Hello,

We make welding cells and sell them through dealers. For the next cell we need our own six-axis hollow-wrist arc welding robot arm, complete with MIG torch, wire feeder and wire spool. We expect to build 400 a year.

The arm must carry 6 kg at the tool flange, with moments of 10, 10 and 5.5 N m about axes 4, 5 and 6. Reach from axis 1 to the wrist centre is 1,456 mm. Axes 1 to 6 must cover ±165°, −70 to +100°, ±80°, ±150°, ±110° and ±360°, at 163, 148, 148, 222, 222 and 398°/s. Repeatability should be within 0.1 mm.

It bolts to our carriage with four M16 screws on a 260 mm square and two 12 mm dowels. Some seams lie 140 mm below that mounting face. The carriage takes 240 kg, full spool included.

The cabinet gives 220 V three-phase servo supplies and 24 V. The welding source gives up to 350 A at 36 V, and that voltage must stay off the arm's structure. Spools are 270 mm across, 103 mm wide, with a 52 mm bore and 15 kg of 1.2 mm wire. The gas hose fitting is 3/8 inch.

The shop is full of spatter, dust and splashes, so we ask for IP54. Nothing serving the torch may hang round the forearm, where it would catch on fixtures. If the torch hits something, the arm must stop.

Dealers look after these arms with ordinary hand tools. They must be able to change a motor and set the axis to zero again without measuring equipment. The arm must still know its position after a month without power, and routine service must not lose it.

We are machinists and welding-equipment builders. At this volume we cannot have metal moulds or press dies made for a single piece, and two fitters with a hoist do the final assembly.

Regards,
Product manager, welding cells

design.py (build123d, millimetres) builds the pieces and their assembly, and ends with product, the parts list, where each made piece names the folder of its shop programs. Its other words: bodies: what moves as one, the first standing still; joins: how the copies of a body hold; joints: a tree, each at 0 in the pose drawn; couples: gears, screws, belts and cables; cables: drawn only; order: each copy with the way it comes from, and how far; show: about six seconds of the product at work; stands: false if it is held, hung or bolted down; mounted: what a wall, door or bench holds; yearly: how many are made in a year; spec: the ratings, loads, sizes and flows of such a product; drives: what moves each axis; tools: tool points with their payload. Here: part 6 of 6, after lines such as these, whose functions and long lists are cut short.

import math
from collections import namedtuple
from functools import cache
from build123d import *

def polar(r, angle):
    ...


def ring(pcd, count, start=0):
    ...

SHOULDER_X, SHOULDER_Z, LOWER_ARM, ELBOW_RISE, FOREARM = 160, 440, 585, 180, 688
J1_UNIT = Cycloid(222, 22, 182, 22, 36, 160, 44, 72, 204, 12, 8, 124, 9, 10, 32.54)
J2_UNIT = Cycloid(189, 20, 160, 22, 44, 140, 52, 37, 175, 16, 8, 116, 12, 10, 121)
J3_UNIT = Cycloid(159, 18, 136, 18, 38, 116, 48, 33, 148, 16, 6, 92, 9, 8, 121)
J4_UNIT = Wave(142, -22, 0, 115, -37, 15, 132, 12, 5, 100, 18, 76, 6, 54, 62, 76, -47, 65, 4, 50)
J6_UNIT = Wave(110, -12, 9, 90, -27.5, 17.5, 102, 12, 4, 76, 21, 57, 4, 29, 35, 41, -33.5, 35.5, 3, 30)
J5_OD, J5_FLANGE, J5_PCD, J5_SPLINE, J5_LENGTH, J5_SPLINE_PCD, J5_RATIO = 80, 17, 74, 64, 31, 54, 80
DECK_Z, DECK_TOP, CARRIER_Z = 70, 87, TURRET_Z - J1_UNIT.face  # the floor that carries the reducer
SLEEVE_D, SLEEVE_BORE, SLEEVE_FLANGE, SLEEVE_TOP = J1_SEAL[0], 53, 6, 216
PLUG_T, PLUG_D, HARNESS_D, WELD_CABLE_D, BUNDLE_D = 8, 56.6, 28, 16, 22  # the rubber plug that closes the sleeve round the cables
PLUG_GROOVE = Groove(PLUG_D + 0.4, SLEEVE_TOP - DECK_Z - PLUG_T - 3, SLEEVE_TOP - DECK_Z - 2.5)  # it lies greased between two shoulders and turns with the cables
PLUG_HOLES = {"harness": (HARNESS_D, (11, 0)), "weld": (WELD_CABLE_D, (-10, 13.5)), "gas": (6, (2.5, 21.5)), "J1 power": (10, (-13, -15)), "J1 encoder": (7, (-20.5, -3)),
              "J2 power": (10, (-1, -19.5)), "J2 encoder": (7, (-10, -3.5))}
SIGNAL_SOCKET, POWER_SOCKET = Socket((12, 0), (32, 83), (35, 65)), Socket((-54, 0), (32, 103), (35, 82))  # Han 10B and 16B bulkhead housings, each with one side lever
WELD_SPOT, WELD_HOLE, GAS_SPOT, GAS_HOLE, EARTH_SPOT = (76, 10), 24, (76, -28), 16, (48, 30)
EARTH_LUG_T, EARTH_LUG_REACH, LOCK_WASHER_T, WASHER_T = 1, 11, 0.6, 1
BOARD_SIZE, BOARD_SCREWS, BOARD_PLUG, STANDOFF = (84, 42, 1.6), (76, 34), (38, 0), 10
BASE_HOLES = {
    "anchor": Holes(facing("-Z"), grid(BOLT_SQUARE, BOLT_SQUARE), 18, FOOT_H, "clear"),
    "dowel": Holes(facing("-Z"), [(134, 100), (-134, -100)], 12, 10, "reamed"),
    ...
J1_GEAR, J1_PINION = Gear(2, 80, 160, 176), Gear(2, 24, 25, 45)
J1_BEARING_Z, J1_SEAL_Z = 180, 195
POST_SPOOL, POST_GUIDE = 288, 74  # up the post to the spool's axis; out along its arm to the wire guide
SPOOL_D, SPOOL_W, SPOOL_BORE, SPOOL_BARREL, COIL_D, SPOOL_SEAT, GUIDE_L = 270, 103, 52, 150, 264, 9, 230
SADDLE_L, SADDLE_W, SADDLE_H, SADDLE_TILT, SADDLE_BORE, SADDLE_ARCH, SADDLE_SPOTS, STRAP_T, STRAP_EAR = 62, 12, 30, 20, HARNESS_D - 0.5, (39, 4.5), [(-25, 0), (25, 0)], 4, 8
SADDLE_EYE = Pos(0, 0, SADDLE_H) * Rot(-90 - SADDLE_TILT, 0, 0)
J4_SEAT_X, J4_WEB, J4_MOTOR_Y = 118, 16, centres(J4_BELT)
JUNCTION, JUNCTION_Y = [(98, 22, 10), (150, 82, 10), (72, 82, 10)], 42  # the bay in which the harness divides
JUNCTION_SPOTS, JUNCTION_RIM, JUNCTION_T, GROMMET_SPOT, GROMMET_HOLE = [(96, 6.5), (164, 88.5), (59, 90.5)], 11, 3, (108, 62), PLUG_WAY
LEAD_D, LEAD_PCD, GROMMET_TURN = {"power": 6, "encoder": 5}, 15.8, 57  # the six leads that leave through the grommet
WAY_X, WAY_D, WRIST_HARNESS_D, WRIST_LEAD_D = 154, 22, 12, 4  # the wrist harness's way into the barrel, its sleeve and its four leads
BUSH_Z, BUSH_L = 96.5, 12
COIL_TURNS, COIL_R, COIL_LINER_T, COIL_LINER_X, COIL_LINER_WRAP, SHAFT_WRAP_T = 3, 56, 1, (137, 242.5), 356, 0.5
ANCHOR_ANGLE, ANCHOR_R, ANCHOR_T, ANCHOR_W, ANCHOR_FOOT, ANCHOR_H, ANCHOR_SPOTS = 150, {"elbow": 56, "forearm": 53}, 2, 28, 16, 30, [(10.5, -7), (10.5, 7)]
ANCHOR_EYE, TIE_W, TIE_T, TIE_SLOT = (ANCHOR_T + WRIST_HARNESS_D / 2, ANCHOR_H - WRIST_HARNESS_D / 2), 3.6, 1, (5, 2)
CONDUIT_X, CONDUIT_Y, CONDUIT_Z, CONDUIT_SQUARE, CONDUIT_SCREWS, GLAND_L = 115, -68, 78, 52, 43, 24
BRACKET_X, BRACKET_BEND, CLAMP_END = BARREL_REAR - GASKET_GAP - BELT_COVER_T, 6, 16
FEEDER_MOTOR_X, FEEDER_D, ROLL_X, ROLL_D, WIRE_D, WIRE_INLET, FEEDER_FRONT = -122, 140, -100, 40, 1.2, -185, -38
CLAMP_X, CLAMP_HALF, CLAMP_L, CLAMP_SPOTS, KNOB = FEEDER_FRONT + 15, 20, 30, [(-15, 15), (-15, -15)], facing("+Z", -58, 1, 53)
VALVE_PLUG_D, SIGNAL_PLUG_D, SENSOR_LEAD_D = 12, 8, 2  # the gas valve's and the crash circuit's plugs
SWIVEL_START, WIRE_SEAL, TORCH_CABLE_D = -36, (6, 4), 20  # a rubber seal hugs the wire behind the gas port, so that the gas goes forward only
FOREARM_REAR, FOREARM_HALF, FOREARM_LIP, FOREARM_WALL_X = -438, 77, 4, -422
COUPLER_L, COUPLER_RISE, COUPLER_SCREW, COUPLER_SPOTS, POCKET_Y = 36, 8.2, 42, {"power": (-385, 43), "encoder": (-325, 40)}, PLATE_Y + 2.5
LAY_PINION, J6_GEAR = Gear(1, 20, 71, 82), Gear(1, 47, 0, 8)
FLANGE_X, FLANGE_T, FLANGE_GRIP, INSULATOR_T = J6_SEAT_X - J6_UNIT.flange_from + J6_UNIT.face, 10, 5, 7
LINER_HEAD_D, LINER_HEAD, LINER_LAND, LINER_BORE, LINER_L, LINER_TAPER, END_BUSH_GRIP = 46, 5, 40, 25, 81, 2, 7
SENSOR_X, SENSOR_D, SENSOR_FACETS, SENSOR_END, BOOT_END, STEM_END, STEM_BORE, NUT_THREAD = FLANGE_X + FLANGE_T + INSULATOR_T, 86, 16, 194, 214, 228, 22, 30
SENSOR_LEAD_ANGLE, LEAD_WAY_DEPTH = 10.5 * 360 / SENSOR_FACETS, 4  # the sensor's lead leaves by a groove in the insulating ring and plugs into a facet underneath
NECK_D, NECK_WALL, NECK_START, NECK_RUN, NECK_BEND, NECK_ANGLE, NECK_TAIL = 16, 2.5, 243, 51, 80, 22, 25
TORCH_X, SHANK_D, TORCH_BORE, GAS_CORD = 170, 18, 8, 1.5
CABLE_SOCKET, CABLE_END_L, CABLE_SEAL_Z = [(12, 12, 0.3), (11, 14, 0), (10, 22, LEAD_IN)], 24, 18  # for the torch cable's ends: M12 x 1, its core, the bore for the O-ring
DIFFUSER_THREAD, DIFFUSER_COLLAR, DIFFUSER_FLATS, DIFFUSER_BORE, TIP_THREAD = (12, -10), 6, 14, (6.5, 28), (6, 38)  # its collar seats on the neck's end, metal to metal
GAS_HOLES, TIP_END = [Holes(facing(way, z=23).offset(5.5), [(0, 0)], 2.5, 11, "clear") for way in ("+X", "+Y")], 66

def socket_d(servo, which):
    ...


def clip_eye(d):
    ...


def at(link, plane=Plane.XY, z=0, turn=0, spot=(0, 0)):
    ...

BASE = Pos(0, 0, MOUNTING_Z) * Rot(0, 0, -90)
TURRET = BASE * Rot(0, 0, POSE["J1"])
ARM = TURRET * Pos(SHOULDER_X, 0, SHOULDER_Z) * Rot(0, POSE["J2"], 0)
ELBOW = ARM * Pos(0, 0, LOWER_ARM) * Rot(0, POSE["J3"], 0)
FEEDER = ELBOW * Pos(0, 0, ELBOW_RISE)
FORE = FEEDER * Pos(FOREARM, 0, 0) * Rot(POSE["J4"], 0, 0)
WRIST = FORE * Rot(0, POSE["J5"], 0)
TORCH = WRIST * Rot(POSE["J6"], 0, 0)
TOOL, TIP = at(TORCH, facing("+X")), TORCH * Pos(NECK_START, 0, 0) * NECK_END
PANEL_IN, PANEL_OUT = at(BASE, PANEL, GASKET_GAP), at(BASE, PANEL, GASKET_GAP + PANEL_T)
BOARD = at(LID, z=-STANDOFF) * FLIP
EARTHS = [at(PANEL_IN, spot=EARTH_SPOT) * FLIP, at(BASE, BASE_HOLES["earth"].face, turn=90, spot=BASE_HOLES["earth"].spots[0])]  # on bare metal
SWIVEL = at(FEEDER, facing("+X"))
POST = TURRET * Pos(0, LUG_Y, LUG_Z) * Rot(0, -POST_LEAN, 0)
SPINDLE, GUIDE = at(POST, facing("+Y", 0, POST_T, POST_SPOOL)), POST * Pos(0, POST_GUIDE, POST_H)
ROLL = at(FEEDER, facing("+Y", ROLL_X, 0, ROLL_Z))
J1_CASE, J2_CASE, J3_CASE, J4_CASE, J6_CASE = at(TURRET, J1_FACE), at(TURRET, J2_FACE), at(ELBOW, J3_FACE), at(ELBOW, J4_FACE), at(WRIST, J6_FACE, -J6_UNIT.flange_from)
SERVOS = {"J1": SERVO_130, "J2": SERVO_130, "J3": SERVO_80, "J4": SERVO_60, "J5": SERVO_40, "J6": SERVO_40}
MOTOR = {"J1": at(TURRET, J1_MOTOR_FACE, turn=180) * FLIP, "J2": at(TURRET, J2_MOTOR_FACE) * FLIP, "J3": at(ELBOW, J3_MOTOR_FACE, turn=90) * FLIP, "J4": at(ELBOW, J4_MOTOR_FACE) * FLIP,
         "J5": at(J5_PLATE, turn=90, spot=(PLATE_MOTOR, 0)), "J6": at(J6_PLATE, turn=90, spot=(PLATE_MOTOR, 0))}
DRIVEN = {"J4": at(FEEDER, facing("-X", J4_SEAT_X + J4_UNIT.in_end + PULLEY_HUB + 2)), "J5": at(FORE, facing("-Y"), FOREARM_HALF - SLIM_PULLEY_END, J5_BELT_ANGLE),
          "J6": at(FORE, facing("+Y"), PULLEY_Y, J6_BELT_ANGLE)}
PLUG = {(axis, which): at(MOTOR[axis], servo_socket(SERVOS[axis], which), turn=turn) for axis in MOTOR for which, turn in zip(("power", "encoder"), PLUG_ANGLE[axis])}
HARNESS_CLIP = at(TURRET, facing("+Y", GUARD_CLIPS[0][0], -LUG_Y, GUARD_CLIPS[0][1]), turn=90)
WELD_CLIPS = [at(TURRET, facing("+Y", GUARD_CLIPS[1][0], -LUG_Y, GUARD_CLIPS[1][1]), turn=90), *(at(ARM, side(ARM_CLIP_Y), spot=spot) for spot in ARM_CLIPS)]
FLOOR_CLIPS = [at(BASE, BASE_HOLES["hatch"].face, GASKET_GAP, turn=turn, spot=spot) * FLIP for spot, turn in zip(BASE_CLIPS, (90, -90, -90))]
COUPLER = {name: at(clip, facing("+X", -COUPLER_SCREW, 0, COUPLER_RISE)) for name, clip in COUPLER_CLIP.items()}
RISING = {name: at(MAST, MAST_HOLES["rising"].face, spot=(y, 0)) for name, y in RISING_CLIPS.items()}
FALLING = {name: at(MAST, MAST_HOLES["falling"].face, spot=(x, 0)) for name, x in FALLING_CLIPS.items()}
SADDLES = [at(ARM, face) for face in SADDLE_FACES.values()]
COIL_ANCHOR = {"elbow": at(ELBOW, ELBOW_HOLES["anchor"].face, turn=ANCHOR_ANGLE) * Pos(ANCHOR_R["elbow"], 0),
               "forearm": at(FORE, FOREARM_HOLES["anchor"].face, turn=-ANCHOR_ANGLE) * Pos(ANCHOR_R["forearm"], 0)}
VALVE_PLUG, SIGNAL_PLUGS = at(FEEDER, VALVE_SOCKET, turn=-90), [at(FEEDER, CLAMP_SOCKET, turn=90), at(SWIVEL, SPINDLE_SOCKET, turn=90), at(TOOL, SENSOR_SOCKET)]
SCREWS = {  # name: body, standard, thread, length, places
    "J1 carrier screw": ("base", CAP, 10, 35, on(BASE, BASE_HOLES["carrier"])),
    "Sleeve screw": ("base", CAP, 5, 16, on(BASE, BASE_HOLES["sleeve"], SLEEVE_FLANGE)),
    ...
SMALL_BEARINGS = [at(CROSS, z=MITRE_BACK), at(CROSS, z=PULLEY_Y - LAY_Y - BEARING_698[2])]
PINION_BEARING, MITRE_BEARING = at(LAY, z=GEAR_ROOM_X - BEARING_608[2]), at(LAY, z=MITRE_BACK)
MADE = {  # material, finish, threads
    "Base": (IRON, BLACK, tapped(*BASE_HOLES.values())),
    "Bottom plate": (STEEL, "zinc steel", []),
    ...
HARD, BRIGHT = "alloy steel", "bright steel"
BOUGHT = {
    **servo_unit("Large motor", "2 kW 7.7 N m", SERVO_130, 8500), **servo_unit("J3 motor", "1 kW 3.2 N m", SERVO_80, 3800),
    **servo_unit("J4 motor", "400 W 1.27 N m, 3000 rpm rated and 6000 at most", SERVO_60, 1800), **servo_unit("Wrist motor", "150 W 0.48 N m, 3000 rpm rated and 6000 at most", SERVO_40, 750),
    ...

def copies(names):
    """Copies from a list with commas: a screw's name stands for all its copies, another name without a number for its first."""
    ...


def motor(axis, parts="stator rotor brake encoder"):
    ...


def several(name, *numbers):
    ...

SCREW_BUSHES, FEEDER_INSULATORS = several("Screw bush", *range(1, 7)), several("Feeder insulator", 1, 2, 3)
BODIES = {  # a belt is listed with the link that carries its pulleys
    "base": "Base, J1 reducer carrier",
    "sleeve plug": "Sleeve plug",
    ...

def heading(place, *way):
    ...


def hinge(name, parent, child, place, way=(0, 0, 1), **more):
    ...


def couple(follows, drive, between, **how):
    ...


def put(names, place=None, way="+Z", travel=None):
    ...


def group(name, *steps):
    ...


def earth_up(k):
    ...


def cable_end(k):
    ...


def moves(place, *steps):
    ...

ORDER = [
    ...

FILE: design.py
    group("connector plate", put("Connector plate"), put("Signal socket, Power socket", PANEL_OUT, "+Z", 20), put("Socket screw"), *earth_up(1),
          put("Welding socket", PANEL_OUT, "+Z", 30), put("Welding socket nut", PANEL_OUT, "-Z", 30), put("Gas port", PANEL_OUT, "+Z", 30), put("Gas port nut", PANEL_OUT, "-Z", 30)),
    put("Connector gasket", BASE, "-X", 10), put("@connector plate", BASE, "-X", 50), put("Connector plate screw"),
    group("battery lid", put("Battery lid"), put(several("Standoff", 1, 2, 3, 4), BOARD, "+Z", 10),           group("battery board", put("Battery board"), put(several("Diode", 1, 2), BOARD, "+Z", 5),
                put("Cell holder-1, Lithium cell-1, Cell holder-2, Lithium cell-2", BOARD, "+Z", 5)),
          put("@battery board", BOARD, "+Z", 20), put("Board screw")),
    put("Lid gasket", BASE, "+Z", 10), put("@battery lid", BASE, "+Z", 50), put("Lid screw"),
    group("bottom plate", put("Bottom plate"), put("Harness clip-1, Harness clip-2, Cable clip-5", BASE, "+Z", 10), put("Floor clip screw"), put(several("Clip nut", 3, 4, 5), BASE, "+Z", 30)),
    put("Bottom gasket", BASE, "-Z", 10), put("@bottom plate", BASE, "-Z", 40), put("Bottom plate screw"),
    *({"put": [f"Anchor {name}-{k}"], "path": moves(BASE, (0, 0, 70), (0, y, 0))} for name in ("washer", "bolt") for k, (_, y) in enumerate(BASE_HOLES["anchor"].spots, 1)),
    put("Feeder bracket", ELBOW, "-X", 20), put("Bracket screw"),
    group("feeder", put("Feeder frame, Feed roll, Brush cap-1, Brush cap-2"), put("Pressure knob", ELBOW, "+Z", 12), put(FEEDER_INSULATORS, ELBOW, "+Y", 15), put("Insulating plate", ELBOW, "+X", 10),
          group("power clamp", put("Power clamp, Power spindle, Wire seal"), put("Gas valve", ELBOW, "-Z", 12)),  # the valve has no room to turn once the clamp is on the feeder
          put("@power clamp", ELBOW, "+X", 10), put(several("Clamp bush", 1, 2), ELBOW, "+X", 40), put("Power clamp screw"), *cable_end(2)),
    {"put": ["@feeder"], "path": moves(ELBOW, (-8, 0, 0), (0, -60, 0))}, put("Feeder screw"), put("Valve plug", VALVE_PLUG, "+Z", 6),
    group("tool flange", put("Tool flange"), put("J6 liner", TOOL, "-Z", 10), put("Liner head seal", TOOL, "-Z", 90)),
    put("J6 pin", TOOL, "+Z", 10), put("@tool flange", TOOL, "+Z", 90), put("Tool flange screw"), {"put": ["Liner end bush-1"], "path": moves(WRIST, (-20, 0, 0), (0, 0, 90))},
    put("Tool pin", TOOL, "+Z", 10), put("Insulating ring", TOOL, "+Z", 16),
    put("Collision sensor, Sensor stem, Sensor boot", TOOL, "+Z", 10), put(SCREW_BUSHES, TOOL, "+Z", 50), put("Sensor screw"),
    group("torch", put("Torch body"), put("Torch nut", TOOL, "-Z", 70), put("Torch sleeve", TOOL, "-Z", 72), put("Torch pin", TOOL, "+X", 8), put("Neck seal", TOOL, "+Z", 25), *cable_end(1)),
    put("@torch", TOOL, "+Z", 85), *(put(f"Sensor plug-{k}", plug, "+Z", 5) for k, plug in enumerate(SIGNAL_PLUGS, 1)),
    group("neck", put("Torch neck"), {"put": ["Neck sleeve-1"], "along": "Torch neck-1"}), put("@neck", TOOL, "+Z", 25), put("Neck screw"), {"put": ["Neck wrap-1"], "in_place": "wound"},
    put("Gas diffuser", TIP, "+Z", 30), put("Contact tip", TIP, "+Z", 12), group("nozzle", put("Gas nozzle"), put("Nozzle bush", TIP, "-Z", 20)), put("@nozzle", TIP, "+Z", 70),
    put("Spool post", TURRET, "+Y", 20), put("Post screw"), put("Spool hood", SPINDLE, "+Z", 20), put("Spool spindle, Spool hub", SPINDLE, "+Z", 120), put("Spindle screw"),
    put("Wire guide", GUIDE, "+Z", 40), put("Guide nut", GUIDE, "-Z", 25), put("Spool, Wire coil", SPINDLE, "+Z", 125), put("Spool nut", SPINDLE, "+Z", 20),
]

LINKS = {"base": BASE, "sleeve plug": BASE, "turret": TURRET, "lower arm": ARM, "elbow": ELBOW, "forearm": FORE, "wrist": WRIST, "flange": TORCH}


def via(body, place, *way):
    return [(body, place.position, Vector(heading(place, *way)))]


def route(body, *points):
    """Points (x, y, z, then the cable's direction) in that link's frame."""
    return [via(body, LINKS[body] * Pos(point[:3]), *point[3:])[0] for point in points]


def beside(points, u, v):
    """The same route, moved across itself without twist."""
    last, moved = points[0][2], []
    normal = last.cross(Vector(0, 0, 1)).normalized()
    for body, point, along in points:
        normal -= (last + along) * (normal.dot(along) / (1 + last.dot(along)))
        moved.append((body, point + normal * u + along.cross(normal) * v, along))
        last = along
    return moved


def cable(d, points, finish="black rubber"):
    return {"d": d, "finish": finish, "through": [[body, list(point), list(along)] for body, point, along in points]}


def up_the_sleeve(name, z):
    return route("base", (*PLUG_HOLES[name][1], z, 0, 0, 1)) + route("sleeve plug", (*PLUG_HOLES[name][1], SLEEVE_TOP, 0, 0, 1))


def from_panel(spot, inside, clip, aside, name, upright):
    """From a fitting on the connector plate, through a clip on the bottom plate, and up through its hole in the sleeve's plug."""
    eye = FLOOR_CLIPS[clip] * Pos(*clip_eye(WELD_CABLE_D if clip == 2 else BUNDLE_D)) * Pos(aside[0], 0, aside[1])
    return via("base", at(PANEL_OUT, z=-inside, spot=spot), 0, 0, -1) + route("base", (*(BASE.inverse() * eye).position, 1, 0, -0.12)) + up_the_sleeve(name, upright)


def plugged(body, plug, d, way=-1, aside=0):
    return via(body, plug * Pos(1.3 * d, aside, 0.65 * d), way, 0, 0)


def into(body, axis, which):
    return plugged(body, PLUG[axis, which], socket_d(SERVOS[axis], which))


def contact(socket, v, u=0):
    return socket.spot[0] + u, socket.spot[1] + v


def coupled(axis, which, end=COUPLER_L):
    return via("forearm", at(COUPLER[axis, which], z=end), 0, 0, 1)


def clipped(body, clip, d, way, out=0, aside=0):
    return via(body, clip * Pos(*clip_eye(d)) * Pos(aside, 0, out), 0, way, 0)


def arch(name, d, top, out=0):
    """Up through the mast's clip, over a half circle of that height, and down through the clip on the fence."""
    rise, fall = clipped("turret", RISING[name], d, -1, out), clipped("turret", FALLING[name], d, 1, out)
    a, b = ((TURRET.inverse() * Pos(point)).position for _, point, _ in rise + fall)
    middle, spring = (a + b) / 2, top - (b - a).length / 2
    return rise + route("turret", (a.X, a.Y, spring, 0, 0, 1), (middle.X, middle.Y, top, *(b - a).normalized()), (b.X, b.Y, spring, 0, 0, -1)) + fall


def motor_cable(axis, which, start, floor, upright, rise, mast, *loop):
    """A cable of the J1 or J2 motor: it twists between its places in the clips on the floor and on the mast, and lies still from there to its plug."""
    return (from_panel(start, 14, 0, floor, f"{axis} {which}", upright) + route("turret", rise) + clipped("turret", RISING["motors"], BUNDLE_D, -1, *mast)
            + route("turret", *loop) + into("turret", axis, which))


def anchored(body, way):
    return [via(body, COIL_ANCHOR[body] * Pos(ANCHOR_EYE[0], y, ANCHOR_EYE[1]), 0, way, 0)[0] for _, y in ANCHOR_SPOTS[::way]]


def saddled(saddle, way):
    return [via("lower arm", saddle * SADDLE_EYE * Pos(0, 0, end * SADDLE_W / 2), 0, 0, way)[0] for end in (-way, way)]


def coil():
    """The wrist harness from anchor to anchor, by sixths of a turn; it flares out to each."""
    steps, rear, front = 6 * COIL_TURNS, J4_SEAT_X + J4_WEB + ANCHOR_EYE[1], FOREARM + FOREARM_REAR - ANCHOR_EYE[1]

    def place(k):
        flare = sum((r + ANCHOR_EYE[0] - COIL_R) * math.exp(-(n / 2.2) ** 2) for r, n in zip(ANCHOR_R.values(), (k, steps - k)))
        return Vector(rear + (front - rear) * k / steps, *polar(COIL_R + flare, ANCHOR_ANGLE - 60 * k)) + Vector(0, 0, ELBOW_RISE)

    return anchored("elbow", -1) + route("elbow", *((*place(k), *(place(k + 0.1) - place(k - 0.1))) for k in range(1, steps))) + anchored("forearm", 1)


# One corrugated polyurethane conduit, made to flex at a radius of 50, runs from the sleeve to the elbow's gland. Its loops at J2 and J3 each hang between two clamps
CONDUIT = (arch("harness", HARNESS_D, 630) + route("turret", (-93, -48, 361, 0.38, -0.22, -0.9), (-33, -90, 286, 0.71, -0.58, -0.4)) + clipped("turret", HARNESS_CLIP, HARNESS_D, -1)
           + route("turret", (150, -180, 309, 0.37, -0.52, 0.77)) + route("lower arm", (34, -186, -14, -0.83, 0.48, 0.29)) + saddled(SADDLES[0], 1)
           + route("lower arm", (-20, -133, 82, -0.15, 0, 1), (-25, -134, 124, 0, 0, 1), (-24, -122, 297, 0, 0, 1), (-16, -126, 470, 0.1, 0.04, 1), (-11, -125, 515, 0.12, -0.04, 1)) + saddled(SADDLES[1], -1)
           + route("lower arm", (3, -174, 613, 0.25, -0.65, 0.72)) + route("elbow", (59, -190, 58, 0.84, 0.16, 0.52), (104, -153, 80, 0.45, 0.89, 0.11))
           + route("elbow", *((CONDUIT_X, y, CONDUIT_Z, 0, 1, 0) for y in (CONDUIT_Y - GLAND_L, CONDUIT_Y))))
HARNESS = from_panel(contact(POWER_SOCKET, 2), 14, 1, (0, 0), "harness", 80) + CONDUIT + route("elbow", (CONDUIT_X, -30, CONDUIT_Z, 0, 1, 0))
SIGNAL_START = from_panel(contact(SIGNAL_SOCKET, -8), 14, 1, (0, 0), "harness", 80)[:1]
GROMMET_WAY = route("elbow", *[(GROMMET_SPOT[0], y, GROMMET_SPOT[1], 0, 1, 0) for y in (JUNCTION_Y - 6, JUNCTION_Y + 7)])
J4_COIL = (route("elbow", (134, -6, 77, 0.9, 0.4, 0), *((WAY_X, 0, z, 0, 0, 1) for z in (BUSH_Z, BUSH_Z + BUSH_L - 3)),
                 (162, -12, 137, 0.26, -0.69, 0.67), (164, -35, 150, -0.12, -0.96, 0.25), (160, -62, 175, -0.11, -0.31, 0.94))  # laid forward of the J4 shaft's screw heads
           + coil() + route("forearm", (-457, -31, 56, 0.36, 0.79, 0.49), (-442, -8, 63, 0.67, 0.74, 0.03), (-420, 8, 61, 0.9, 0.4, -0.1)))
TORCH_WAY = (route("forearm", (FOREARM_WALL_X, 0, 0, 1, 0, 0), (-220, 0, -8, 1, 0, 0), (-50, 0, 26, 1, 0, 0))
             + route("wrist", (FLANGE_X - LINER_L, 0, 0, 1, 0, 0), (FLANGE_X, 0, 0, 1, 0, 0)))


def lead(which, branch, place):
    """One lead of the arm's harness, at its place in the conduit."""
    return beside((HARNESS if which == "power" else SIGNAL_START + HARNESS[1:]) + branch, *place)


def slack(axis, which):
    """A wrist lead leaves the forearm's tunnel and lies in a loop in the side pocket, so that its coupler can be lifted out."""
    turn, *loop = {
        "power": [(-399, -6, 57, 0.15, -1, -0.05), (-394, 52, 55, 0, 1, 0), (-394, 66, 69, 0, 0, 1), (-407, 66, 82, -1, 0, 0), (-420, 66, 69, 0, 0, -1), (-400, 68, 44, 1, 0.05, -0.15)],
        "encoder": [(-394, -8, 57, 0.15, -1, 0), (-390, 58, 57, 0, 1, 0), (-390, 71, 70, 0, 0, 1), (-403, 72, 83, -1, 0.05, 0), (-416, 73, 70, 0, 0.05, -1),
                    (-385, 75, 36, 1, 0, -0.05), (-355, 75, 35.5, 1, 0, 0)]}[which]
    return route("forearm", *(loop if axis == "J5" else [turn, *((x, -y, z, u, -v, w) for x, y, z, u, v, w in loop)])) + coupled(axis, which, 0)


def weld_route(out):
    """The welding cable's way along the arm; the gas hose is strapped to it, that far out."""
    return (arch("weld", WELD_CABLE_D, 612 - out, out) + route("turret", (-30 + out, -47 + out / 2, 361, 0.14, 0, -1), (-10 + out, -84 + out / 2, 268, 0.31, -0.68, -0.66))
            + clipped("turret", WELD_CLIPS[0], WELD_CABLE_D, -1, out) + route("turret", (190, -170 + out, 262, 0.8, -0.25, 0.5), (258 + out, -205, 380, -0.05, -0.1, 1))
            + route("lower arm", (12, -204 - out, 74, -1, 0.15, 0))
            + [point for clip in WELD_CLIPS[1:] for point in clipped("lower arm", clip, WELD_CABLE_D, 1, out)])


def sensor_lead():
    """From the spindle's plug, strapped along the torch cable, and out through the insulating ring's groove to the sensor's plug."""
    r, groove_x, spoke = (TORCH_CABLE_D + SENSOR_LEAD_D) / 2, FLANGE_X + FLANGE_T + LEAD_WAY_DEPTH / 2, at(TOOL, turn=SENSOR_LEAD_ANGLE)
    return (plugged("swivel", SIGNAL_PLUGS[1], SIGNAL_PLUG_D, 1) + via("swivel", at(SWIVEL, z=70, spot=(0, -r)), 0, 0, 1) + beside(TORCH_WAY, *polar(-r, SENSOR_LEAD_ANGLE))
            + via("flange", spoke * Pos(r, 0, groove_x - 7), 0, 0, 1) + [point for out in (r + 7, 42) for point in via("flange", spoke * Pos(out, 0, groove_x), 1, 0, 0)]
            + plugged("flange", SIGNAL_PLUGS[2], SIGNAL_PLUG_D))

# Electrics. The cabinet (left out) holds the drives and supplies; its stop circuit drops the drives' contactor and the brake rail.
#   rail                 source                             feeds                                     way
#   220 V 3~, 28 A peak  cabinet, servo channels 1 and 2    J1 and J2 motors, 2 kW, 10 A              40 A pins, 10 mm cables 4 x 1.5 + 2 x 0.5 mm2, M23 plugs 30 A
#   220 V 3~, 15 A peak  cabinet, servo channel 3           J3 motor, 1 kW, 5 A                       16 A pins, 6 mm lead 4 x 0.75 + 2 x 0.25 mm2 in the harness, M17 plug 20 A
#   220 V 3~, 8 A peak   cabinet, servo channel 4           J4 motor, 400 W, 2.6 A                    16 A pins, 6 mm lead 4 x 0.5 + 2 x 0.25 mm2 in the harness, M17 plug 20 A
#   220 V 3~, 4 A peak   cabinet, servo channels 5 and 6    J5 and J6 motors, 150 W, 1.3 A            16 A pins, 4 mm leads 6 x 0.25 mm2 in the harness, M12 plugs 8 A
#   24 V DC, 5 A         cabinet, six brake outputs         brakes, 0.9 A (J1, J2) down to 0.3 A      signal socket, then the extra pair in each motor's cable
#   5 V DC, 1 A          each servo channel's encoder port  absolute encoders, RS-485                 signal socket, one screened lead to each encoder
#   3.6 V DC, 1 mA       battery board, two cells           the encoders' turn counters               3 mm lead to the signal socket, then a pair in each encoder lead
#   24 V DC, 5 A         welding source                     feeder motor and its encoder              power socket, 6 mm lead in the harness
#   24 V DC, 0.5 A       cabinet output                     gas valve                                 signal socket, first pair of the 5 mm lead, M12 plug on the valve
#   24 V DC, 10 mA       cabinet safety input               collision sensor, opens on a crash        second pair of that lead, 3 mm lead from the valve's plug to the power clamp's M8 plug,
#                                                                                                     two insulated slip rings, the spindle's M8 plug, 2 mm pair, the sensor's M8 plug
#   14 to 36 V, 350 A    welding source                     arc                                       welding socket, 70 mm2 cable, rotary joint, torch cable, torch body, neck, contact tip
#   protective earth     cabinet                            connector plate, base, motors             power socket, a lead to each earth screw, and a core in each motor's cable
# All that crosses J1 is robot torsion cable, good for 360 degrees a metre either way.
CABLES = [
    cable(10, motor_cable("J1", "power", contact(POWER_SOCKET, 28, 8), (-5, 0), 70, (-2, -24, 344, 0.17, -0.07, 1), (5, -3),
                          (14, -18, 532, -0.4, 0.36, 0.85), (-48, 40, 566, -0.7, 0.65, -0.15), (-122, 108, 424, -0.2, 0.3, -0.93))),
    cable(7, motor_cable("J1", "encoder", contact(SIGNAL_SOCKET, 12), (0, 7), 70, (-3, -12, 344, 0.2, -0.06, 1), (4, 6),
                         (15, -9, 520, -0.45, 0.4, 0.8), (-40, 42, 546, -0.7, 0.7, -0.2), (-88, 92, 460, -0.25, 0.25, -0.93))),
    cable(10, motor_cable("J2", "power", contact(POWER_SOCKET, 28, -8), (5, 0), 74, (7, -32, 344, 0.15, -0.03, 1), (-5, -3),
                          (38, -22, 546, 0.05, 0.36, 0.93), (48, 28, 586, 0.2, 1, 0), (78, 72, 558, 0.62, 0.48, -0.6))),
    cable(7, motor_cable("J2", "encoder", contact(SIGNAL_SOCKET, 22), (0, -7), 78, (8, -13, 344, 0.22, -0.08, 1), (-4, 6),
                         (44, 2, 534, 0.2, 0.6, 0.77), (56, 66, 558, 0.15, 1, 0), (80, 132, 530, 0.5, 0.65, -0.57))),
    cable(HARNESS_D, up_the_sleeve("harness", 150) + CONDUIT), cable(WRIST_HARNESS_D, J4_COIL[1:]),
    cable(6, lead("power", GROMMET_WAY, polar(LEAD_PCD / 2, 240)) + route("elbow", (84, 79, 50, -0.92, 0.2, -0.3)) + into("elbow", "J3", "power")),
    cable(5, lead("encoder", GROMMET_WAY, polar(LEAD_PCD / 2, 300)) + route("elbow", (78, 112, 66, -0.7, 0.7, -0.1)) + into("elbow", "J3", "encoder")),
    cable(6, lead("power", GROMMET_WAY, polar(LEAD_PCD / 2, 120)) + route("elbow", (112, 100, 104, 0.15, 0.5, 0.85)) + into("elbow", "J4", "power")),
    cable(5, lead("encoder", GROMMET_WAY, polar(LEAD_PCD / 2, 180)) + route("elbow", (150, 90, 100, 0.7, 0.15, 0.7), (192, 94, 138, 0.85, 0.1, 0.5)) + into("elbow", "J4", "encoder")),
    cable(6, lead("power", GROMMET_WAY, polar(LEAD_PCD / 2, 0)) + route("elbow", (70, 80, 84, -1, 0, 0.3), (-20, 30, 88, -0.75, -0.65, -0.1), (-92, -26, 78, -0.6, -0.8, 0),
                                                                  (FEEDER_MOTOR_X, -70, ELBOW_RISE - 4 - FEEDER_D / 2, 0, 0, 1))),
    cable(5, lead("encoder", GROMMET_WAY, polar(LEAD_PCD / 2, 60)) + route("elbow", (70, 80, 96, -1, 0, 0.3), (0, 58, 110, -0.8, -0.6, 0.1)) + plugged("elbow", VALVE_PLUG, VALVE_PLUG_D, aside=2)),
    cable(3, plugged("elbow", VALVE_PLUG, VALVE_PLUG_D, 1, -3) + route("elbow", *((CLAMP_X - 2, 31, z, 0, 0, 1) for z in (128, 190))) + plugged("elbow", SIGNAL_PLUGS[0], SIGNAL_PLUG_D)),
    cable(SENSOR_LEAD_D, sensor_lead()),
    *(cable(WRIST_LEAD_D, lead(which, J4_COIL, place) + slack(axis, which)) for (axis, which), place in zip(COUPLER, ring(5.8, 4, 15))),
    cable(WRIST_LEAD_D, coupled("J5", "power") + route("forearm", (-315, 68, 58, 0.68, -0.19, 0.71), (-298, 47, 83, 0.26, -0.88, 0.41)) + into("forearm", "J5", "power")),
    cable(WRIST_LEAD_D, coupled("J5", "encoder") + route("forearm", (-272, 73, 43, 0.75, 0.4, 0.52), (-267, 79, 57, -0.18, 0.14, 0.97), (-276, 75, 71, -0.67, -0.6, 0.45)) + into("forearm", "J5", "encoder")),
    cable(WRIST_LEAD_D, coupled("J6", "power") + route("forearm", (-317, -64, 59, 0.6, 0.35, 0.72), (-307, -40, 84, 0, 0.91, 0.41)) + into("forearm", "J6", "power")),
    cable(WRIST_LEAD_D, coupled("J6", "encoder") + route("forearm", (-276, -65, 53, 0, 0.2, 1), (-286, -66, 70, -0.75, -0.3, 0.6), (-305, -68, 75, -1, 0.1, 0)) + into("forearm", "J6", "encoder")),
    cable(WELD_CABLE_D, from_panel(WELD_SPOT, 26, 2, (0, 0), "weld", 72) + route("turret", (-6, 25, 306, 0.17, 0.25, 0.95), (17, 48, 384, 0.34, 0.21, 0.92)) + weld_route(0)
          + route("elbow", (-28, -226, 140, 0, 0.4, 0.9), (-32, -130, 203, 0, 1, 0), (CLAMP_X, -36, ELBOW_RISE + 6, 0, 1, 0))),
    cable(6, from_panel(GAS_SPOT, 26, 2, (0, 14), "gas", 66) + route("turret", (-2, 38, 304, 0, 0.29, 0.96), (7, 56, 384, 0.24, 0.13, 0.96)) + weld_route(14)
          + route("elbow", (-20, -212, 100, 0, 0.5, 0.85), (-24, -130, 156, 0, 1, 0), (CLAMP_X, -30, ELBOW_RISE - 30, 0, 1, 0))),
    cable(TORCH_CABLE_D, via("swivel", at(SWIVEL, z=CLAMP_END + CABLE_END_L), 0, 0, 1) + TORCH_WAY + route("flange", (TORCH_X - CABLE_END_L, 0, 0, 1, 0, 0))),
    cable(4.5, route("flange", (TORCH_X - CABLE_END_L, 0, 0, 1, 0, 0), (NECK_START + NECK_RUN, 0, 0, 1, 0, 0)) + via("flange", at(TIP, z=-NECK_TAIL), 0, 0, 1)
          + via("flange", at(TIP, z=DIFFUSER_BORE[1] + 2), 0, 0, 1), BRIGHT),  # the torch cable's liner guides the wire on to the contact tip
    cable(10, via("turret", at(GUIDE, z=GUIDE_L), 0, 0, 1) + route("turret", (20, 140, 1600, 1, -0.25, 0)) + via("elbow", FEEDER * Pos(WIRE_INLET, 0, 0), 1, 0, 0)),
    cable(WIRE_D, via("turret", POST * Pos(0, POST_GUIDE, POST_SPOOL) * Rot(0, -55, 0) * Pos(0, 0, (COIL_D + WIRE_D) / 2), 1, 0, 0) + via("turret", at(GUIDE, z=-30), 0, 0, 1), "copper"),
    cable(3, via("base", at(BOARD, z=BOARD_SIZE[2], spot=BOARD_PLUG), 0, 0, 1) + route("base", (-222, 0, 88, 1, 0, 0), (-200, 16, 88, 0, 1, 0), (-225, 28, 86, -1, -0.2, 0))
          + via("base", at(PANEL_OUT, z=-14, spot=contact(SIGNAL_SOCKET, -27)), 0, 0, 1)),
    cable(4, via("base", at(PANEL_OUT, z=-14, spot=contact(POWER_SOCKET, -24, 10)), 0, 0, -1) + route("base", (-228, 4, 78, 0, 1, -0.2))
          + via("base", EARTHS[0] * Pos(0, EARTH_LUG_REACH, EARTH_LUG_REACH), 0, 0, -1), "green rubber"),
    cable(4, via("base", at(PANEL_OUT, z=-14, spot=contact(POWER_SOCKET, -24, -10)), 0, 0, -1) + route("base", (-180, -40, 66, 1, 0.5, -0.35), (-108, -6, 44, 1, 0.3, 0))
          + via("base", EARTHS[1] * Pos(0, EARTH_LUG_REACH, EARTH_LUG_REACH), 0, 0, -1), "green rubber"),
]

SHOW = [
    {"move": {"J1": -22, "J2": -25, "J3": 10, "J4": 15, "J5": 25, "J6": -30}, "seconds": 0.8},
    {"move": {"J1": -16.4, "J2": -0.6, "J3": -1, "J4": 29.2, "J5": 30, "J6": -30}, "seconds": 0.7},
    {"move": {"J1": -10.2, "J2": -5, "J3": 7.6, "J4": 33.1, "J5": 24.6, "J6": -30, "wire feed": 360, "spool": 55}, "seconds": 0.8, "steady": True},
    {"move": {"J1": -3.7, "J2": -7.4, "J3": 12.6, "J4": 36.9, "J5": 20.7, "J6": -30, "wire feed": 720, "spool": 110}, "seconds": 0.8, "steady": True},
    {"move": {"J1": 2.9, "J2": -8.3, "J3": 14.4, "J4": 40.4, "J5": 18, "J6": -30, "wire feed": 1080, "spool": 165}, "seconds": 0.8, "steady": True},
    {"move": {"J1": 40, "J2": -65, "J3": 20, "J4": -70, "J5": -60, "J6": 335}, "seconds": 1.4},
    {"move": {"J1": 0, "J2": 0, "J3": 0, "J4": 0, "J5": 0, "J6": 0}, "seconds": 1.3},
]
for step in SHOW:  # the torch cable turns the spindle of the rotary joint, and the cables turn the sleeve's plug
    step["move"]["swivel"] = step["move"]["J4"] + step["move"]["J6"]
    step["move"]["sleeve plug"] = step["move"]["J1"] / 2

product = {
    "name": "Six-axis hollow-wrist arc welding robot arm, 6 kg, 1456 mm",
    "yearly": 400,
    "pieces": {**{name: {"folder": name.lower().replace(" ", "_"), "material": material, "finish": finish, **({"threads": threads} if threads else {})} for name, (material, finish, threads) in MADE.items()}, **BOUGHT},
    "bodies": {body: copies(", ".join([names, *(name for name, screw in SCREWS.items() if screw[0] == body)])) for body, names in BODIES.items()},
    "joins": [[*copies(pair), "press"] for pair in (
        "Sleeve seal, Turret", "Centre gear bearing outer, Turret", "Centre gear bearing inner, J1 centre gear", "Trunnion bearing inner, Trunnion",
        "Shaft bearing inner-1, Cross shaft", "Shaft bearing inner-2, Cross shaft", "Pinion bearing inner, Lay shaft", "Mitre bearing inner, Lay shaft",
        "Mitre pin-1, Cross shaft", "Mitre pin-1, Mitre gear-1", "Mitre pin-2, Lay shaft", "Mitre pin-2, Mitre gear-2",
        "Liner seal, Wrist housing", "J4 seal, Elbow housing", "Grommet, Junction cover", "Harness bush, Forearm", "Barrel bush, Elbow housing",
        "Cross shaft seal, Trunnion", "J6 liner, Tool flange", "Liner end bush, J6 liner",
        "Carrier pin-1, Base", "Carrier pin-2, Lower arm", "Carrier pin-3, Lower arm", "J4 pin-1, J4 reducer output", "J4 pin-2, J4 shaft", "J6 pin, J6 reducer output",
        "Tool pin, Tool flange", "Torch pin, Torch body", "Wire seal, Power spindle",
        "Cell holder-1, Battery board", "Cell holder-2, Battery board", "Diode-1, Battery board", "Diode-2, Battery board")]
    + [["Torch neck-1", "Torch body-1", "clamp"], ["Torch sleeve-1", "Torch body-1", "glue"], ["Glide tape-1", "J4 shaft-1", "glue"], ["Neck wrap-1", "Torch body-1", "glue"]]
    + [[f"{name} coupler-{k}", f"{name} coupler clip-{k}", "clamp"] for name in ("Power", "Encoder") for k in (1, 2)]
    + [[f"Cable tie-{k + 1}", f"Harness anchor-{k // 2 + 1}", "tie"] for k in range(4)],
    "joints": [
        hinge("J1", "base", "turret", J1_CASE, (0, 0, -1)), hinge("J2", "turret", "lower arm", J2_CASE, (0, 0, -1)), hinge("J3", "lower arm", "elbow", J3_CASE, (0, 0, -1)),
        hinge("J4", "elbow", "forearm", J4_CASE), hinge("J5", "forearm", "wrist", WRIST, (0, 1, 0)), hinge("J6", "wrist", "flange", J6_CASE),
        *(hinge(f"{axis} rotor", parent, f"{axis} rotor", MOTOR[axis], (0, 0, way))
          for axis, parent, way in (("J1", "turret", -1), ("J2", "turret", -1), ("J3", "elbow", -1), ("J4", "elbow", -1), ("J5", "forearm", -1), ("J6", "forearm", 1))),
        hinge("J1 input", "turret", "J1 input", at(TURRET, z=J1_BEARING_Z)), hinge("J4 input", "elbow", "J4 input", J4_CASE), hinge("J5 input", "forearm", "J5 input", DRIVEN["J5"], (0, 0, -1)),
        hinge("cross shaft", "wrist", "cross shaft", SMALL_BEARINGS[0]), hinge("lay shaft", "wrist", "lay shaft", PINION_BEARING), hinge("J6 input", "wrist", "J6 input", J6_CASE),
        hinge("swivel", "elbow", "swivel", SWIVEL), hinge("wire feed", "elbow", "feed roll", ROLL), hinge("spool", "turret", "spool", SPINDLE, holds_by=["Spool spindle-1", "Spool hub-1"]),
        hinge("sleeve plug", "base", "sleeve plug", at(BASE, z=DECK_Z + PLUG_GROOVE.start + PLUG_T / 2)),
    ],
    "couples": [
        couple("J1 input", "J1", "J1 centre gear, J1 reducer carrier", ratio=J1_UNIT.ratio, unit=True),
        couple("J1 rotor", "J1 input", "J1 pinion, J1 centre gear", ratio=-J1_GEAR.teeth / J1_PINION.teeth),
        couple("J2 rotor", "J2", "J2 input gear, J2 reducer carrier", ratio=J2_UNIT.ratio, unit=True),
        couple("J3 rotor", "J3", "J3 input gear, J3 reducer carrier", ratio=-J3_UNIT.ratio, unit=True),
        couple("J4 input", "J4", "J4 wave generator, J4 reducer output", ratio=-J4_UNIT.ratio, unit=True),
        couple("J4 rotor", "J4 input", "J4 motor pulley, J4 ring pulley", belt="J4 belt-1"),
        couple("J5 input", "J5", "J5 wave generator, J5 reducer output", ratio=-J5_RATIO, unit=True),
        couple("J5 rotor", "J5 input", "J5 pulley-1, J5 pulley-2", belt="J5 belt-1"),
        couple("J6 input", "J6", "J6 wave generator, J6 reducer output", ratio=-J6_UNIT.ratio, unit=True),
        couple("lay shaft", "J6 input", "Lay shaft, J6 gear", ratio=-J6_GEAR.teeth / LAY_PINION.teeth),
        couple("cross shaft", "lay shaft", "Mitre gear-1, Mitre gear-2", ratio=-1),
        couple("J6 rotor", "cross shaft", "J6 motor pulley, J6 pulley", belt="J6 belt-1"),
    ],
    "drives": [*({"joint": axis, "by": copies(motor(axis, "stator rotor")), "rated": rated, "peak": peak, "speed": speed, "brake": True, **more} for axis, rated, peak, speed, more in (
        ("J1", 490, 1225, 163, {}), ("J2", 784, 1960, 148, {}), ("J3", 325, 950, 148, {}), ("J4", 76, 216, 222, {}), ("J5", 22, 43, 222, {}), ("J6", 13, 50, 398, {"with": "J5"}))),
        {"joint": "wire feed", "by": ["Feeder frame-1", "Feed roll-1"], "rated": 3, "peak": 6, "speed": 900}],
    "tools": [{"on": "Tool flange-1", "at": list(at(TOOL, z=FLANGE_X + FLANGE_T).position), "payload_kg": 6}],
    "cables": CABLES,
    "order": ORDER,
    "show": SHOW,
    "spec": {"grams": 166000 + 26000, "ip": 54,
             "loads": [{"joint": axis, "newton_metres": moment} for axis, moment in (("J4", 10), ("J5", 10), ("J6", 5.5))] + [{"on": "Tool flange-1", "newtons": 60, "way": [0, 0, -1]}],
             "flows": [{"of": "argon", "bar": 0.1, "in": list(at(TOOL, z=SENSOR_END).position), "out": list(at(TIP, z=TIP_END - 2, spot=(5, 0)).position), "bore": 1.5}]},
    "stands": False, "mounted": copies("Base, Anchor bolt"),  # the carriage that it is bolted to is left out
}
